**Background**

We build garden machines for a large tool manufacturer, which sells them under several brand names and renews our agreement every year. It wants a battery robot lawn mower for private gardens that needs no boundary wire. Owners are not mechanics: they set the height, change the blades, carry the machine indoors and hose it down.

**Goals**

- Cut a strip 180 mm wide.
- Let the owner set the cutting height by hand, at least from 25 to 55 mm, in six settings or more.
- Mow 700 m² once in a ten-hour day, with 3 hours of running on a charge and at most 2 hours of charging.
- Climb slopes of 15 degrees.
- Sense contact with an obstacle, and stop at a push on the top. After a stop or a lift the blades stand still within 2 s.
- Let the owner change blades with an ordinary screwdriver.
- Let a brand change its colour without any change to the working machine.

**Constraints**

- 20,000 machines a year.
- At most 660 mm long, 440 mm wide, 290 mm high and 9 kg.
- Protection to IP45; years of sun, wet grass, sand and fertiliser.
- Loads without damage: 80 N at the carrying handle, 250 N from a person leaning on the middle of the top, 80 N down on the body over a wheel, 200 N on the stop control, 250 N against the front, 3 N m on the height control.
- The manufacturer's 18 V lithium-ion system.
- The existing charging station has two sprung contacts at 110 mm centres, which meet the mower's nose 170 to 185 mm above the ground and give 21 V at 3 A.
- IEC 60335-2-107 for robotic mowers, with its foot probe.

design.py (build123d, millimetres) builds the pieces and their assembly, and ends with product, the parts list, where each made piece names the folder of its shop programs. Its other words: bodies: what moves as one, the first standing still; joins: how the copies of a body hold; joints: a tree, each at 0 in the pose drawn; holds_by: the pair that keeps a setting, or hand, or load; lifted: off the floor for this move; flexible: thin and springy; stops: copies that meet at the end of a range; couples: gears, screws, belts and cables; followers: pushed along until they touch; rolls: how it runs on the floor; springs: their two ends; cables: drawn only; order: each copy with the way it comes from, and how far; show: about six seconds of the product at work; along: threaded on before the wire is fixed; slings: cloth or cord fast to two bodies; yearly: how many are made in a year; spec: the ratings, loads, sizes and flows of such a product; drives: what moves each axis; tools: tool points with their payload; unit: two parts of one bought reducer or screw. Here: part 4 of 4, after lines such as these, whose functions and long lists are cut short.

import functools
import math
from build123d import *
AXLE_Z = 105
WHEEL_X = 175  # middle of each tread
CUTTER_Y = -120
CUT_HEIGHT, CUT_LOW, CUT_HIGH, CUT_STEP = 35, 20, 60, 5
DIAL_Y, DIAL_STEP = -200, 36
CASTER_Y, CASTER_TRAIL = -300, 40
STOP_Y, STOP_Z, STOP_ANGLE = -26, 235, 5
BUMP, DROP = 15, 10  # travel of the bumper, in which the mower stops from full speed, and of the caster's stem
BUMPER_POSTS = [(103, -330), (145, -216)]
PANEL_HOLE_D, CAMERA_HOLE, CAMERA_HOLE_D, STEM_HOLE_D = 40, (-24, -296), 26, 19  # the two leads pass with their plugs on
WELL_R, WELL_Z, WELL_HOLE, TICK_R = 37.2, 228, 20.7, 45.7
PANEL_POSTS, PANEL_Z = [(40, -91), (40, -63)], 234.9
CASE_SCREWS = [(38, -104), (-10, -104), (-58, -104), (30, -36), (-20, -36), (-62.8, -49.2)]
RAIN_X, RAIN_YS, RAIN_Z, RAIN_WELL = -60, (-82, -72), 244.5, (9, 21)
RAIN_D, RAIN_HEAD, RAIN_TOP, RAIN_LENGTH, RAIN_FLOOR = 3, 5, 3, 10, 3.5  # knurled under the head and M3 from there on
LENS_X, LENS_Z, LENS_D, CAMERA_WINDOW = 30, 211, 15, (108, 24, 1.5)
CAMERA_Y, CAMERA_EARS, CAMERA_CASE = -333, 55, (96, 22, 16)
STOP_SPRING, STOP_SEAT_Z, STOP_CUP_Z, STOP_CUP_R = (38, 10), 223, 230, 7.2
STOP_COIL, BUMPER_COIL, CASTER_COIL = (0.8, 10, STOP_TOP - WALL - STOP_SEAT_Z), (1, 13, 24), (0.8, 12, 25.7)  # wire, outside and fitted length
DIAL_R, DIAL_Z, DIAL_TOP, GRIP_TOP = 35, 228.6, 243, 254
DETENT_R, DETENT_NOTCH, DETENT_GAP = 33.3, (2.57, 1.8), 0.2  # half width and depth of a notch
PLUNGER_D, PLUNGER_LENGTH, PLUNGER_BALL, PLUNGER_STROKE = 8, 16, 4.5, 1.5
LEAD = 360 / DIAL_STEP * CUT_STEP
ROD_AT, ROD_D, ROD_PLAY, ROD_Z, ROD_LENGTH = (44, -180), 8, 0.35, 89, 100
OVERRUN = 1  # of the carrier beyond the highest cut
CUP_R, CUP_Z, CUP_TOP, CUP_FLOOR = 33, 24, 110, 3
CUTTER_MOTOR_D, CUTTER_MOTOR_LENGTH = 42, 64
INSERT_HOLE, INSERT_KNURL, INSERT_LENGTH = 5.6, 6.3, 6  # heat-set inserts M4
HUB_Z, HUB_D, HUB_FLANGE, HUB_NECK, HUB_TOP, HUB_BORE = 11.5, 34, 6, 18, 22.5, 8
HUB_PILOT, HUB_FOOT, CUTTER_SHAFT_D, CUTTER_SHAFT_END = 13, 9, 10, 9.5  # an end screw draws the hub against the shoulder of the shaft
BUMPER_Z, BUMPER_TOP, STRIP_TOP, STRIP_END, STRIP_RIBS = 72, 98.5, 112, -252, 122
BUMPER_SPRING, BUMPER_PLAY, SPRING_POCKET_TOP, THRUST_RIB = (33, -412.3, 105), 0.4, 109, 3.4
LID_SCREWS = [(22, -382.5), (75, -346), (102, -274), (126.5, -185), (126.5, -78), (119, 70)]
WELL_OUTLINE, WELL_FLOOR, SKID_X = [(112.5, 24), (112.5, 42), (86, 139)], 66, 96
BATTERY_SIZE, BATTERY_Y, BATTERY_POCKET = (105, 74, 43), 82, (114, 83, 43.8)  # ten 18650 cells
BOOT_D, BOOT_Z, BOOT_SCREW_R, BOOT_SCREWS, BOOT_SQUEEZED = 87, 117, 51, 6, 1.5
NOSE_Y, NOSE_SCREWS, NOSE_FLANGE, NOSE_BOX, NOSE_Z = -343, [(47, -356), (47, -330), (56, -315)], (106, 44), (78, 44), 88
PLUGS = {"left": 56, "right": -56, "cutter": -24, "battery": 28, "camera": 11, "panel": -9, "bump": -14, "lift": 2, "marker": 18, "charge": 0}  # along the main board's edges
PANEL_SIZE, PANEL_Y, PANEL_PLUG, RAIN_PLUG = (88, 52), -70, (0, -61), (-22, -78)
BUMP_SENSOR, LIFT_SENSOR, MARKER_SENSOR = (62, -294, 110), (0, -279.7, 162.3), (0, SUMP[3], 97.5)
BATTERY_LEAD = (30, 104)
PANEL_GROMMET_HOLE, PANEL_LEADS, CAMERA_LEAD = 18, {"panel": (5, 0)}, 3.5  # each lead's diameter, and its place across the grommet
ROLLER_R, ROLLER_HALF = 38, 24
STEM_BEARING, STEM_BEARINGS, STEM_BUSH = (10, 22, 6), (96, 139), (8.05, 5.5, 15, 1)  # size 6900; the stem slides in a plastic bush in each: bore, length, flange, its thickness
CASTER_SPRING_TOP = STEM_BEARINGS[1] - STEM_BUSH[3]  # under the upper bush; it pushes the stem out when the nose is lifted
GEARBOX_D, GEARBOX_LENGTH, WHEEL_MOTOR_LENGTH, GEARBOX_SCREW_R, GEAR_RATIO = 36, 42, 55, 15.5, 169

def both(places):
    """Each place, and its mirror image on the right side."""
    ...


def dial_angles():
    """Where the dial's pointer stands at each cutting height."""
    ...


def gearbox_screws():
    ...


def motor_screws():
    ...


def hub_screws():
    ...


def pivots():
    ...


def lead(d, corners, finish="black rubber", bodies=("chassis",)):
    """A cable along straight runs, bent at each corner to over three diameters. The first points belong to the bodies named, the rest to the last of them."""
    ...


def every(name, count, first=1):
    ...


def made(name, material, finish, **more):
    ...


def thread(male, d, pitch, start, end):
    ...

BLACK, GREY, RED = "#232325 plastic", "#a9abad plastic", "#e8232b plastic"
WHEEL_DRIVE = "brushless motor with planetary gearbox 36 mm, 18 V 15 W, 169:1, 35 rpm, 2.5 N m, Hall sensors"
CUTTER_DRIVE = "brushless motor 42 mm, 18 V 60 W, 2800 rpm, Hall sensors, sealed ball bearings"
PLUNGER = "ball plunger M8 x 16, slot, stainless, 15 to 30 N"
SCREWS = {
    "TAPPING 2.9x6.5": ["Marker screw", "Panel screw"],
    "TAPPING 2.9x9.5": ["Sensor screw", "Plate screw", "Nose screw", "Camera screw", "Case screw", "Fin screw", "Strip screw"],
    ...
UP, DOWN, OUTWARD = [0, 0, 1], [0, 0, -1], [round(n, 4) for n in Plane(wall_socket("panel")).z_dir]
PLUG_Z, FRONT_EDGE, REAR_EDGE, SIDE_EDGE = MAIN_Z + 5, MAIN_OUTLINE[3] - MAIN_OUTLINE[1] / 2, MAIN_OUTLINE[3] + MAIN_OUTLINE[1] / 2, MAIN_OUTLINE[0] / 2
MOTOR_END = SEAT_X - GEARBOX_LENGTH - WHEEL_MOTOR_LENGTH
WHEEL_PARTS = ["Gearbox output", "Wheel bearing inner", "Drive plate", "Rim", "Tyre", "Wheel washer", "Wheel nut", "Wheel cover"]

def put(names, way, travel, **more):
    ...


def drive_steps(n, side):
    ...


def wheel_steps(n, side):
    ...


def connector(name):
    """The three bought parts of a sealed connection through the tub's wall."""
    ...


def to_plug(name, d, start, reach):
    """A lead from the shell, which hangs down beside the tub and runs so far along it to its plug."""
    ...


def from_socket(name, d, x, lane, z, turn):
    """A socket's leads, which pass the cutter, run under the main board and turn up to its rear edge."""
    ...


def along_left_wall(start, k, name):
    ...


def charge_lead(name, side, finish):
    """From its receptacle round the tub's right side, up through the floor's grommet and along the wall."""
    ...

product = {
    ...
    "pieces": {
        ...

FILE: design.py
        **made("Charging fin", "ASA", BLACK), **made("Charging contact", "brass C260", "nickel"), **made("Bumper", "PP", BLACK), **made("Ribbed strip", "PC", "#8c8f92 plastic"),
        **made("Battery cover", "PP-GF30", BLACK), **made("Battery gasket", "foam", "black foam"), **made("Nose cover", "PP", BLACK), **made("Slotted plate", "aluminium 5052-H32", "aluminium"),
        **made("Drive flange", "PA6-GF30", BLACK), **made("Drive plate", "sintered stainless steel", "stainless steel"), **made("Rim", "PP-GF30", BLACK), **made("Tyre", "TPE", "black rubber"), **made("Wheel cover", "ASA", GREY),
        **made("Panel cover", "ASA", BLACK), **made("Panel gasket", "foam", "black foam"), **made("Panel grommet", "rubber EPDM", "black rubber"), **made("Floor grommet", "rubber EPDM", "black rubber"),
        **made("Caster rod", "structural steel S355", "zinc steel"), **made("Caster housing", "PBT-GF30", BLACK), **made("Roller half", "PP", BLACK),
        **made("Cam", "acetal (POM)", BLACK), **made("Carrier", "PBT-GF30", BLACK), **made("Bellows", "rubber EPDM", "black rubber"), **made("Clamp ring", "steel DC01", "zinc steel"), **made("Guard tray", "PP", BLACK),
        **made("Hub", "aluminium 6061-T6", "black anodised aluminium", threads=[*(thread(False, 4, 0.7, (*at, HUB_Z), (*at, HUB_Z + HUB_FLANGE)) for at in hub_screws()), thread(False, 4, 0.7, *((0, y, HUB_Z + HUB_FLANGE / 2) for y in (HUB_D / 2, 4)))]), **made("Disc", "PA6-GF30", BLACK), **made("Blade", "stainless steel 420", "stainless steel"),
        **made("Stop spring", "stainless steel 304", "stainless steel"), **made("Bumper spring", "stainless steel 304", "stainless steel"), **made("Caster spring", "stainless steel 304", "stainless steel"),
        **made("Main board", "FR4", "green"), **made("Panel board", "FR4", "green"), **made("Sensor board", "FR4", "green"), **made("Marker board", "FR4", "green"),
        **{name: {"bought": size, "material": "stainless steel 304", "finish": "stainless steel"} for size, names in SCREWS.items() for name in names},
        "Gearbox": {"bought": WHEEL_DRIVE, "material": "steel", "finish": "steel", "grams": 150, "threads": [thread(False, 3, 0.5, (*at, 0), (*at, -8)) for at in gearbox_screws()]},
        "Gearbox output": {"bought": WHEEL_DRIVE, "material": "steel", "finish": "steel", "grams": 112, "threads": [thread(True, 8, 1.25, (0, 0, 29), (0, 0, 42))]},
        "Gearbox screw": {"bought": "pan head sealing screw M3 x 10, cross recess, with a seal under the head and a locking patch", "material": "stainless steel 304", "finish": "stainless steel", "grams": 0.9, "threads": [thread(True, 3, 0.5, (0, 0, 0), (0, 0, -10))]},
        "Wheel motor": {"bought": WHEEL_DRIVE, "material": "steel", "finish": "zinc steel", "grams": 175},
        "Wheel rotor": {"bought": WHEEL_DRIVE, "material": "steel", "finish": "steel", "grams": 65},
        "Cutter motor": {"bought": CUTTER_DRIVE, "material": "steel", "finish": "zinc steel", "grams": 340, "threads": [thread(False, 3, 0.5, (*at, 0), (*at, 7)) for at in motor_screws()]},
        "Cutter rotor": {"bought": CUTTER_DRIVE, "material": "steel", "finish": "steel", "grams": 130, "threads": [thread(False, 4, 0.7, *((0, 0, CUTTER_SHAFT_END - CUP_Z - CUP_FLOOR + z) for z in (0, 10)))]},
        "Battery": {"bought": "lithium-ion battery pack 5S2P, 18 V (20 V max) 5 Ah, with protection board, thermistor, latching socket and foam pads", "material": "ABS", "finish": "#2a5fb0 plastic", "grams": 600},
        "Camera": {"bought": "stereo camera module with vision processor, 60 mm base, 5 V 3 W, sealed to IP65, with its lead", "material": "aluminium", "finish": "black anodised aluminium", "grams": 70},
        **connector("panel"), **connector("camera"),
        "Receptacle": {"bought": "crimp receptacle DIN 46247, 4.8 x 0.8, with a locking dimple", "material": "brass, tinned", "finish": "tinned", "grams": 0.5},
        **{f"Wheel bearing {part}": {"bought": "BEARING 6801"} for part in ("outer", "inner")},
        **{f"Stem bearing {part}": {"bought": "sealed ball bearing 6900-2RS, 10 x 22 x 6", "material": "bearing steel 100Cr6", "finish": "steel", "grams": grams} for part, grams in (("outer", 7), ("inner", 3))},
        **{f"Roller bearing {part}": {"bought": "sealed ball bearing 608-2RS, 8 x 22 x 7", "material": "bearing steel 100Cr6", "finish": "steel", "grams": grams} for part, grams in (("outer", 9), ("inner", 3))},
        "Stem bush": {"bought": "flanged plain bush 8 x 10 x 5.5, flange 15, self-lubricating plastic", "material": "acetal (POM)", "finish": "#55585c plastic", "grams": 0.37},
        "Cuff clamp": {"bought": "stepless ear clamp 70 x 7 x 0.6", "material": "stainless steel 304", "finish": "stainless steel", "grams": 7.5},
        "Caster collar": {"bought": "support washer DIN 988, 8 x 14 x 1.2", "material": "mild steel S235", "finish": "zinc steel", "grams": 1},
        "Wheel seal": {"bought": "rotary shaft seal 12 x 20 x 5, type A, nbr", "material": "rubber", "finish": "black rubber", "grams": 2.5},
        "Stem seal": {"bought": "rotary shaft seal 15 x 26 x 7, type A, nbr", "material": "rubber", "finish": "black rubber", "grams": 5},
        "Flange ring": {"bought": "ORING 40x2"}, "Motor ring": {"bought": "ORING 35x1.5"},
        "Cord seal": {"bought": "closed-cell EPDM foam sealing cord 3 mm, its ends bonded", "material": "foam", "finish": "white rubber", "grams": 5},
        **{name: {"bought": "snap-in membrane vent for a 6 mm hole, with its seal", "material": "PA6", "finish": "white plastic", "grams": 0.5} for name in ("Breather", "Sound vent")},
        "Wheel washer": {"bought": "large washer ISO 7093 M8, 8.4 x 24 x 2", "material": "stainless steel 304", "finish": "stainless steel", "grams": 6.3},
        **{name: {"bought": "large washer ISO 7093 M4, 4.3 x 12 x 1", "material": "stainless steel 304", "finish": "stainless steel", "grams": 0.8} for name in ("Bumper washer", "Hub washer")},
        "Push-on washer": {"bought": "push-on lock washer for an 8 mm shaft", "material": "stainless spring steel 301", "finish": "stainless steel", "grams": 0.4, "flexible": True},
        "Dial washer": {"bought": "push-on lock washer for a 20 mm shaft", "material": "stainless spring steel 301", "finish": "stainless steel", "grams": 2.4, "flexible": True},
        "Rain tag": {"bought": "solder tag M3, tail bent up 90 deg", "material": "brass, tinned", "finish": "tinned", "grams": 0.1},
        "Guide rod": {"bought": "ISO2338 8x100", "finish": "stainless steel"},
        "Stop magnet": {"bought": "MAGNET 12x6"},  # all three magnets go in so that their sensor lies in a south field at rest
        "Bumper magnet": {"bought": "block magnet 8 x 8 x 4, magnetised through its thickness, neodymium", "material": "neodymium magnet", "finish": "nickel", "grams": 1.9},
        "Lift magnet": {"bought": "ring magnet 15 x 8 x 5, magnetised along, neodymium", "material": "neodymium magnet", "finish": "nickel", "grams": 4.7},
        "Blade insert": {"bought": "heat-set insert M4 x 6, 6.3 over its knurl, for a 5.6 hole", "material": "brass", "finish": "brass", "grams": 0.7, "threads": [thread(False, 4, 0.7, (0, 0, 0), (0, 0, -INSERT_LENGTH))]},
        "Blade screw": {"bought": "shouldered blade screw M4 x 7, cross recess, case-hardened, with a locking patch", "material": "hardened steel", "finish": "zinc steel", "grams": 2, "threads": [thread(True, 4, 0.7, (0, 0, -1.3), (0, 0, -7.3))]},
        "Plunger body": {"bought": PLUNGER, "material": "stainless steel 304", "finish": "stainless steel", "grams": 4.8, "threads": [thread(True, PLUNGER_D, -1.25, (0, 0, -PLUNGER_LENGTH), (0, 0, 0))]},  # it forms its own thread in the hood, which locks it
        "Plunger ball": {"bought": PLUNGER, "material": "hardened steel", "finish": "stainless steel", "grams": 0.4},
    },
    "bodies": {
        "chassis": ["Tub-1"],
        "left wheel": [f"{name}-1" for name in WHEEL_PARTS], "right wheel": [f"{name}-2" for name in WHEEL_PARTS],
        "left rotor": ["Wheel rotor-1"], "right rotor": ["Wheel rotor-2"],
        "carrier": ["Carrier-1", "Bellows-1", "Cuff clamp-1", "Cutter motor-1", "Motor ring-1", "Guard tray-1", *every("Motor screw", 4), *every("Tray screw", 4)],
        "disc": ["Cutter rotor-1", "Hub-1", "Set screw-1", "Hub washer-1", "Hub screw-1", "Disc-1", *every("Disc screw", 3), *every("Blade insert", 3), *every("Blade screw", 3)],
        **{f"blade {n}": [f"Blade-{n}"] for n in (1, 2, 3)},
        "dial": ["Cam-1", "Dial-1", "Dial washer-1"], "detent": ["Plunger ball-1"],
        "swivel": [*every("Stem bearing inner", 2), *every("Stem bush", 2)],
        "caster": ["Caster rod-1", "Lift magnet-1", *every("Caster collar", 2), *every("Push-on washer", 2), *every("Roller bearing inner", 2)],
        "roller": [*every("Roller half", 2), *every("Roller bearing outer", 2)],
        "stop bar": ["Stop bar-1", "Stop magnet-1"],
        "bumper": ["Bumper-1", "Ribbed strip-1", "Bumper magnet-1", *every("Strip screw", 4)],
    },
    "joins": [
        *[[f"{a}-{n}", f"{b}-{n}", how] for n in (1, 2) for a, b, how in (
            ("Wheel bearing outer", "Drive flange", "press"), ("Wheel seal", "Drive flange", "press"), ("Wheel bearing inner", "Gearbox output", "press"), ("Tyre", "Rim", "overmould"),
            ("Wheel cover", "Rim", "snap"), ("Roller bearing outer", "Roller half", "press"), ("Charging contact", "Charging fin", "press"), ("Receptacle", "Charging contact", "press"), ("Stem bush", "Stem bearing inner", "press"))],
        *[[f"{name}-{n}", into, "press"] for n in (1, 2) for name, into in (("Stem bearing outer", "Caster housing-1"), ("Guide rod", "Tub-1"), ("Rain pin", "Hood-1"))],
        *[[f"{name}-{n}", "Caster rod-1", how] for n in (1, 2) for name, how in (("Caster collar", "weld"), ("Push-on washer", "press"))],
        *[[insert, "Disc-1", "press"] for insert in every("Blade insert", 3)],  # knurled, and melted in with a hot tip
        ["Roller half-1", "Roller half-2", "weld"],  # on a hot plate
        ["Lift magnet-1", "Caster rod-1", "glue"], ["Dial washer-1", "Dial-1", "press"], ["Stem seal-1", "Lid-1", "press"],
        ["Stop magnet-1", "Stop bar-1", "glue"], ["Bumper magnet-1", "Bumper-1", "press"], ["Cuff clamp-1", "Bellows-1", "clamp"], ["Bellows-1", "Carrier-1", "press"],
        ["Breather-1", "Tub-1", "snap"], ["Sound vent-1", "Lid-1", "snap"], ["Panel grommet-1", "Panel cover-1", "press"], ["Floor grommet-1", "Tub-1", "press"],
        ["Keypad-1", "Hood-1", "glue"], ["Display window-1", "Hood-1", "glue"], ["Camera window-1", "Fascia-1", "glue"],
    ],

    "joints": [
        *[{"name": f"{side} {part}", "type": "hinge", "on": "chassis", "moves": f"{side} {part}", "at": [x, 0, AXLE_Z], "axis": [1, 0, 0]} for side, sign in (("left", 1), ("right", -1)) for part, x in (("wheel", sign * WHEEL_X), ("rotor", sign * (MOTOR_END + 25)))],
        {"name": "dial", "type": "hinge", "on": "chassis", "moves": "dial", "at": [0, DIAL_Y, DIAL_Z], "axis": UP, "range": [dial_angles()[0], dial_angles()[-1]], "holds_by": ["Plunger ball-1", "Dial-1"]},
        {"name": "detent", "type": "slide", "on": "chassis", "moves": "detent", "at": [-DETENT_R, DIAL_Y, WELL_Z], "axis": DOWN, "range": [0, PLUNGER_STROKE]},
        {"name": "lift", "type": "slide", "on": "chassis", "moves": "carrier", "at": [0, ROD_AT[1], CUT_HEIGHT + CUP_TOP], "axis": UP, "range": [CUT_LOW - CUT_HEIGHT, CUT_HIGH + OVERRUN - CUT_HEIGHT]},
        {"name": "cutter", "type": "hinge", "on": "carrier", "moves": "disc", "at": [0, CUTTER_Y, CUT_HEIGHT + CUP_Z], "axis": DOWN},  # it turns the way that tightens the hub's end screw
        *[{"name": f"blade {n}", "type": "hinge", "on": "disc", "moves": f"blade {n}", "at": [x, y + CUTTER_Y, CUT_HEIGHT], "axis": UP} for n, (x, y) in enumerate(pivots(), 1)],
        {"name": "swivel", "type": "hinge", "on": "chassis", "moves": "swivel", "at": [0, CASTER_Y, STEM_BEARINGS[0]], "axis": UP},
        {"name": "drop", "type": "slide", "on": "swivel", "moves": "caster", "at": [0, CASTER_Y, STEM_BEARINGS[0]], "axis": DOWN, "range": [0, DROP], "holds_by": "load", "lifted": True},
        {"name": "roller", "type": "hinge", "on": "caster", "moves": "roller", "at": [0, CASTER_Y + CASTER_TRAIL, ROLLER_R], "axis": [1, 0, 0]},
        {"name": "stop", "type": "hinge", "on": "chassis", "moves": "stop bar", "at": [0, STOP_Y, STOP_Z], "axis": [-1, 0, 0], "range": [0, STOP_ANGLE]},
        {"name": "bump", "type": "slide", "on": "chassis", "moves": "bumper", "at": [0, BUMPER_POSTS[0][1], BUMPER_TOP], "axis": [0, 1, 0], "range": [0, BUMP]},
    ],
    "stops": [
        *[{"joint": "dial", "at": at, "between": ["Dial-1", "Hood-1"]} for at in (dial_angles()[0], dial_angles()[-1])],
        {"joint": "lift", "at": CUT_LOW - CUT_HEIGHT, "between": ["Carrier-1", "Tub-1"]}, {"joint": "lift", "at": CUT_HIGH + OVERRUN - CUT_HEIGHT, "between": ["Carrier-1", "Lid-1"]},
        {"joint": "drop", "at": 0, "between": ["Caster collar-1", "Stem bush-1"]}, {"joint": "drop", "at": DROP, "between": ["Push-on washer-1", "Stem bearing inner-1"]},
        {"joint": "stop", "at": 0, "between": ["Stop bar-1", "Hood-1"]}, {"joint": "stop", "at": STOP_ANGLE, "between": ["Stop bar-1", "Shell-1"]},
        {"joint": "bump", "at": 0, "between": ["Bumper-1", "Shell-1"]}, {"joint": "bump", "at": BUMP, "between": ["Bumper-1", "Tub-1"]},
    ],
    "couples": [
        *[{"follows": f"{side} rotor", "drive": f"{side} wheel", "ratio": GEAR_RATIO, "between": [f"Wheel rotor-{n}", f"Gearbox output-{n}"], "unit": True} for n, side in enumerate(("left", "right"), 1)],
        {"follows": "lift", "drive": "dial", "ratio": LEAD / 360, "between": ["Carrier-1", "Cam-1"], "left": True},  # finger and toe are the nut on the cam's lip
    ],
    "followers": [{"joint": "detent", "between": ["Plunger ball-1", "Dial-1"], "toward": -1}],
    "slings": [["Bellows-1", "chassis", "carrier"]],  # a rubber bellows that is clamped at both ends and never comes taut
    "springs": [
        *[{"copy": f"Stop spring-{n}", "from": ["chassis", [*at, STOP_SEAT_Z]], "to": ["stop bar", [*at, STOP_SEAT_Z + STOP_COIL[2]]]} for n, at in enumerate(both([STOP_SPRING]), 1)],
        *[{"copy": f"Bumper spring-{n}", "from": ["bumper", [x, y, z]], "to": ["chassis", [x, y + BUMPER_COIL[2], z]]} for n, (x, y, z) in enumerate(both([BUMPER_SPRING]), 1)],
        {"copy": "Caster spring-1", "from": ["caster", [0, CASTER_Y, CASTER_SPRING_TOP - CASTER_COIL[2]]], "to": ["swivel", [0, CASTER_Y, CASTER_SPRING_TOP]]},
    ],
    "rolls": {"along": [0, -1, 0], "wheels": [["left wheel", "Tyre-1"], ["right wheel", "Tyre-2"], ["roller", *every("Roller half", 2)]]},
    "drives": [
        *[{"joint": f"{side} wheel", "by": [f"Wheel motor-{n}", f"Wheel rotor-{n}"], "rated": 2.5, "peak": 4.5, "speed": 210} for n, side in enumerate(("left", "right"), 1)],
        {"joint": "cutter", "by": ["Cutter motor-1", "Cutter rotor-1"], "rated": 0.2, "peak": 0.4, "speed": 16800},
    ],
    "tools": [{"on": "Disc-1", "at": [0, CUTTER_Y, CUT_HEIGHT], "payload_kg": 0}],
    # Rails: battery 18 V (21 V full), 11 A peak, through the main board's 15 A fuse. Behind a MOSFET switch, which the power key turns on, or fed by the dock: 12 V 0.1 A for the gate drivers, 5 V 2 A from a step-down converter, 3.3 V 0.5 A from a regulator.
    # Charge: 21 V 3 A from the two contacts, red and black leads, through a 5 A fuse, a MOSFET switch and an ideal diode to the battery rail. The controller opens the switch when the pack is full, cold or hot. The contacts are dead off the dock.
    # Wheel motors: one six-MOSFET bridge each, 1 A (2 A peak), and Hall sensors on 5 V, by one eight-core lead; they brake by shorting their windings. Each bridge measures its current, and the controller takes a sudden rise for a touch. Cutter: a third bridge, 3.5 A (7 A peak), likewise; it brakes into a resistor, at 6.3 A, and under 350 rpm by shorting its windings.
    # Stop sensor (on the main board) and lift sensor (four-core lead): two Hall channels each, of opposite level, so that a broken core reads as a stop. Either of them, or a tilt of 18 degrees, clears a latch that cuts and brakes all three bridges, past the controller. After a stop only the start key sets it again.
    # Bump sensor (two such channels) and marker sensor (a magnetometer): controller inputs, by four-core leads. Panel board with keys, display and rain pins: ten-core lead to the M12 socket. Camera: 5 V and a serial line, four-core lead to the M8 socket.
    "cables": [  # each sheathed lead is one line, without its plugs on the boards
        lead(4.5, [(*BATTERY_LEAD, WELL_FLOOR + BATTERY_SIZE[2]), (*BATTERY_LEAD, 126), (62, 128, 126), (84, 92, 130), (PLUGS["battery"], 86, PLUG_Z), (PLUGS["battery"], REAR_EDGE, PLUG_Z)], "red rubber"),
        *[lead(4, [(side * MOTOR_END, 0, AXLE_Z), (side * 24, 0, AXLE_Z), (side * 24, -64, 112), (PLUGS[name], -68, PLUG_Z), (PLUGS[name], FRONT_EDGE, PLUG_Z)]) for name, side in (("left", 1), ("right", -1))],
        lead(4.5, [(0, CUTTER_Y - 10, CUT_HEIGHT + CUP_Z + CUP_FLOOR + CUTTER_MOTOR_LENGTH), (0, CUTTER_Y - 10, 158), (PLUGS["cutter"], -78, 172), (PLUGS["cutter"], -74, PLUG_Z), (PLUGS["cutter"], FRONT_EDGE, PLUG_Z)], bodies=("carrier", "carrier", "chassis")),
        along_left_wall([(BUMP_SENSOR[0] - 9, BUMP_SENSOR[1], BUMP_SENSOR[2] + 3), (36, BUMP_SENSOR[1], BUMP_SENSOR[2] + 3), (36, -266, 120)], 0, "bump"),
        along_left_wall([(0, LIFT_SENSOR[1] + 9, LIFT_SENSOR[2] + 3), (0, -254, LIFT_SENSOR[2] + 3), (0, -254, 135), (60, -254, 129)], 1, "lift"),
        along_left_wall([(0, MARKER_SENSOR[1] + 9, MARKER_SENSOR[2] + 3.2), (0, -328, MARKER_SENSOR[2] + 4), (30, -318, 124), (48, -272, 132)], 2, "marker"),
        charge_lead("plus", 1, "red rubber"), charge_lead("minus", -1, "black rubber"),
        to_plug("camera", CAMERA_LEAD, [(CAMERA_HOLE[0], CAMERA_Y + CAMERA_CASE[2], LENS_Z), (*CAMERA_HOLE, LENS_Z), (*CAMERA_HOLE, 180), (-58, -270, 166), (-104, -260, 156), (-130.7, -258, 142)], 52),
        to_plug("panel", PANEL_LEADS["panel"][0], [(*PANEL_PLUG, PANEL_Z - 5), (*PANEL_PLUG, 170), (-108, -66, 162), (-136.7, -66, 143)], 50),
        from_socket("panel", 4.5, -78, -37, 112, 106), from_socket("camera", 3, -70, -31, 111, 90),
        *[lead(1.2, [(RAIN_X + 4.5, y, RAIN_Z - RAIN_FLOOR - 7.6), (RAIN_X + 4.5, y, 227), *((RAIN_PLUG[0] - dx, RAIN_PLUG[1] + side, z) for dx, z in ((20, 227), (13, PANEL_Z - 3), (4, PANEL_Z - 3)))]) for y, side in zip(RAIN_YS, (-1, 1))],
    ],
    "order": [
        {"put": ["Tub-1"]},
        put(every("Guide rod", 2), UP, 55), put("Floor grommet-1", UP, 50), put("Breather-1", UP, 55),
        put(["Panel socket-1", "Camera socket-1"], OUTWARD, 25), put(["Panel socket nut-1", "Camera socket nut-1"], [-n for n in OUTWARD], 16),
        put([*every("Sensor board", 2), "Marker board-1"], UP, 50), put([*every("Sensor screw", 4), *every("Marker screw", 2)], UP, 55),
        put("Nose cover-1", DOWN, 15), put(every("Nose screw", 2 * len(NOSE_SCREWS)), DOWN, 15), put("Slotted plate-1", DOWN, 10), put(every("Plate screw", 2), DOWN, 15),
        *drive_steps(1, 1), *drive_steps(2, -1),
        {"group": "roller", "steps": [{"put": ["Roller half-1"]}, put("Roller half-2", [-1, 0, 0], 10), put(["Roller bearing outer-1", "Roller bearing inner-1"], [1, 0, 0], 15), put(["Roller bearing outer-2", "Roller bearing inner-2"], [-1, 0, 0], 15)]},
        *[{"group": f"bearing {n}", "steps": [{"put": [f"Stem bearing outer-{n}", f"Stem bearing inner-{n}"]}, put(f"Stem bush-{n}", DOWN, 10)]} for n in (1, 2)],
        {"group": "housing", "steps": [{"put": ["Caster housing-1"]}, put("@bearing 1", DOWN, 20)]},
        {"group": "caster", "steps": [
            {"put": ["Caster rod-1"]}, put("Caster collar-1", UP, 80), put("Caster collar-2", [-1, 0, 0], 50), put("@roller", [-1, 0, 0], 55), put("Push-on washer-2", [-1, 0, 0], 10),
            put("@housing", UP, 80), put("Push-on washer-1", UP, 60), put("Caster spring-1", UP, 60), put("@bearing 2", UP, 35), put("Lift magnet-1", UP, 10)]},
        put("@caster", DOWN, 90), put(every("Housing screw", 2), DOWN, 30),
        put("Bellows-1", UP, 90), put("Clamp ring-1", UP, 25), put(every("Clamp screw", BOOT_SCREWS), UP, 35),
        {"group": "carrier", "steps": [
            {"put": ["Carrier-1"]}, put("Motor ring-1", UP, 100), put(["Cutter motor-1", "Cutter rotor-1"], UP, 110), put(every("Motor screw", 4), DOWN, 20),
            put("Hub-1", DOWN, 20), put("Hub washer-1", DOWN, 10), put("Hub screw-1", DOWN, 15), put("Set screw-1", [0, 1, 0], 20), put("Cam-1", [0, -1, 0], 70)]},
        put("@carrier", UP, 200), put("Cuff clamp-1", DOWN, 40),
        put("Main board-1", UP, 20), put(every("Main board screw", 5), UP, 20), put("Cord seal-1", UP, 10),
        {"group": "lid", "steps": [{"put": ["Lid-1"]}, put("Stem seal-1", UP, 12), put("Sound vent-1", UP, 10)]},
        put("@lid", UP, 110), put(every("Lid screw", 2 * len(LID_SCREWS)), UP, 20), put(every("Tail screw", 2), DOWN, 60),
        put("Guard tray-1", DOWN, 75), put(every("Tray screw", 4), DOWN, 40),
        {"group": "disc", "steps": [{"put": ["Disc-1"]}, put(every("Blade insert", 3), DOWN, 10), put(every("Blade", 3), DOWN, 5), put(every("Blade screw", 3), DOWN, 12)]},
        put("@disc", DOWN, 20), put(every("Disc screw", 3), DOWN, 20),
        *[{"group": f"fin {n}", "steps": [{"put": [f"Charging fin-{n}"]}, put(f"Charging contact-{n}", UP, 40)]} for n in (1, 2)],
        {"group": "camera", "steps": [{"put": ["Fascia-1"]}, put("Camera window-1", [0, -1, 0], 15), put("Camera-1", [0, 1, 0], 35), put(every("Camera screw", 2), [0, 1, 0], 30)]},
        {"group": "stop bar", "steps": [{"put": ["Stop bar-1"]}, put("Stop magnet-1", DOWN, 12)]},
        {"group": "case", "steps": [{"put": ["Panel cover-1"]}, put("Panel grommet-1", UP, 25), put("Panel gasket-1", UP, 10)]},
        {"group": "hood", "steps": [
            {"put": ["Hood-1"]}, put(every("Rain pin", 2), UP, 18), put(every("Rain tag", 2), DOWN, 15), put(every("Rain nut", 2), DOWN, 15),
            put("Dial-1", UP, 30), put("Dial washer-1", DOWN, 20), put(["Plunger body-1", "Plunger ball-1"], DOWN, 20), put("Display window-1", UP, 10), put("Keypad-1", UP, 15),
            put("Panel board-1", DOWN, 25), put(every("Panel screw", 4), DOWN, 25), put("@case", DOWN, 20), put(every("Case screw", len(CASE_SCREWS)), DOWN, 20)]},
        {"group": "shell", "steps": [
            {"put": ["Shell-1"]}, put("@fin 1", DOWN, 130), put("@fin 2", DOWN, 130), put(every("Fin screw", 4), DOWN, 110),
            put("@camera", UP, 20), put(every("Fascia screw", 2), UP, 50), put(every("Stop spring", 2), UP, 15), put("@stop bar", UP, 100), put("@hood", UP, 75), put(every("Hood screw", 6), DOWN, 180),
            put("Trim-1", UP, 110), put(every("Trim screw", 8), DOWN, 180), put(["Left fender-1", "Right fender-1"], UP, 100), put(every("Fender screw", 4), DOWN, 170)]},
        put("@shell", UP, 185), put(every("Shell screw", 8), DOWN, 90),
        {"put": ["Panel plug-1", "Camera plug-1"], "path": [[10 * n for n in OUTWARD], [-12, 0, -110]]}, put(every("Receptacle", 2), DOWN, 95),
        put(["Left corner guard-1", "Right corner guard-1"], DOWN, 80), put(every("Guard screw", 4), DOWN, 95),
        {"group": "bumper", "steps": [{"put": ["Bumper-1"]}, put("Bumper magnet-1", UP, 12), put("Ribbed strip-1", UP, 25), put(every("Strip screw", 4), DOWN, 40), put(every("Bumper spring", 2), UP, 20)]},
        put("@bumper", DOWN, 125), put(every("Bumper washer", 4), DOWN, 30), put(every("Bumper screw", 4), DOWN, 45),
        *wheel_steps(1, 1), *wheel_steps(2, -1),
        put("Battery-1", DOWN, 55), put("Battery gasket-1", DOWN, 12), put("Battery cover-1", DOWN, 12), put(every("Hatch screw", 4), DOWN, 25),
    ],
    "show": [
        {"move": {"dial": dial_angles()[-1]}, "seconds": 1},
        {"move": {"dial": -2 * DIAL_STEP, "cutter": 360}, "seconds": 1},
        {"move": {"roll": 450, "cutter": 2520}, "seconds": 2.2, "steady": True},
        {"move": {"bump": BUMP, "cutter": 2700}, "seconds": 0.3},
        {"move": {"bump": 0, "roll": 250, "swivel": 180, "cutter": 3960}, "seconds": 1.4},
        {"move": {"stop": STOP_ANGLE, "cutter": 4320}, "seconds": 0.5},
    ],
    "spec": {"grams": 8000, "size": [396, 593, 257], "volts": 18, "watts": 24, "run_hours": 3, "ip": 45, "loads": [  # watts: the mean while it mows; ip: of the tub, the panel's case, the camera and their plugs, for IPX5
        {"on": "Trim-1", "newtons": 80, "way": UP, "at": [0, 105, 240]},  # carried by its handle
        {"on": "Hood-1", "newtons": 250, "way": DOWN, "at": [0, -140, 248]},  # leaned on
        {"on": "Left fender-1", "newtons": 80, "way": DOWN, "at": [140, 0, 234]},
        {"joint": "stop", "newtons": 200}, {"joint": "bump", "newtons": 250}, {"joint": "dial", "newton_metres": 3}]},
}
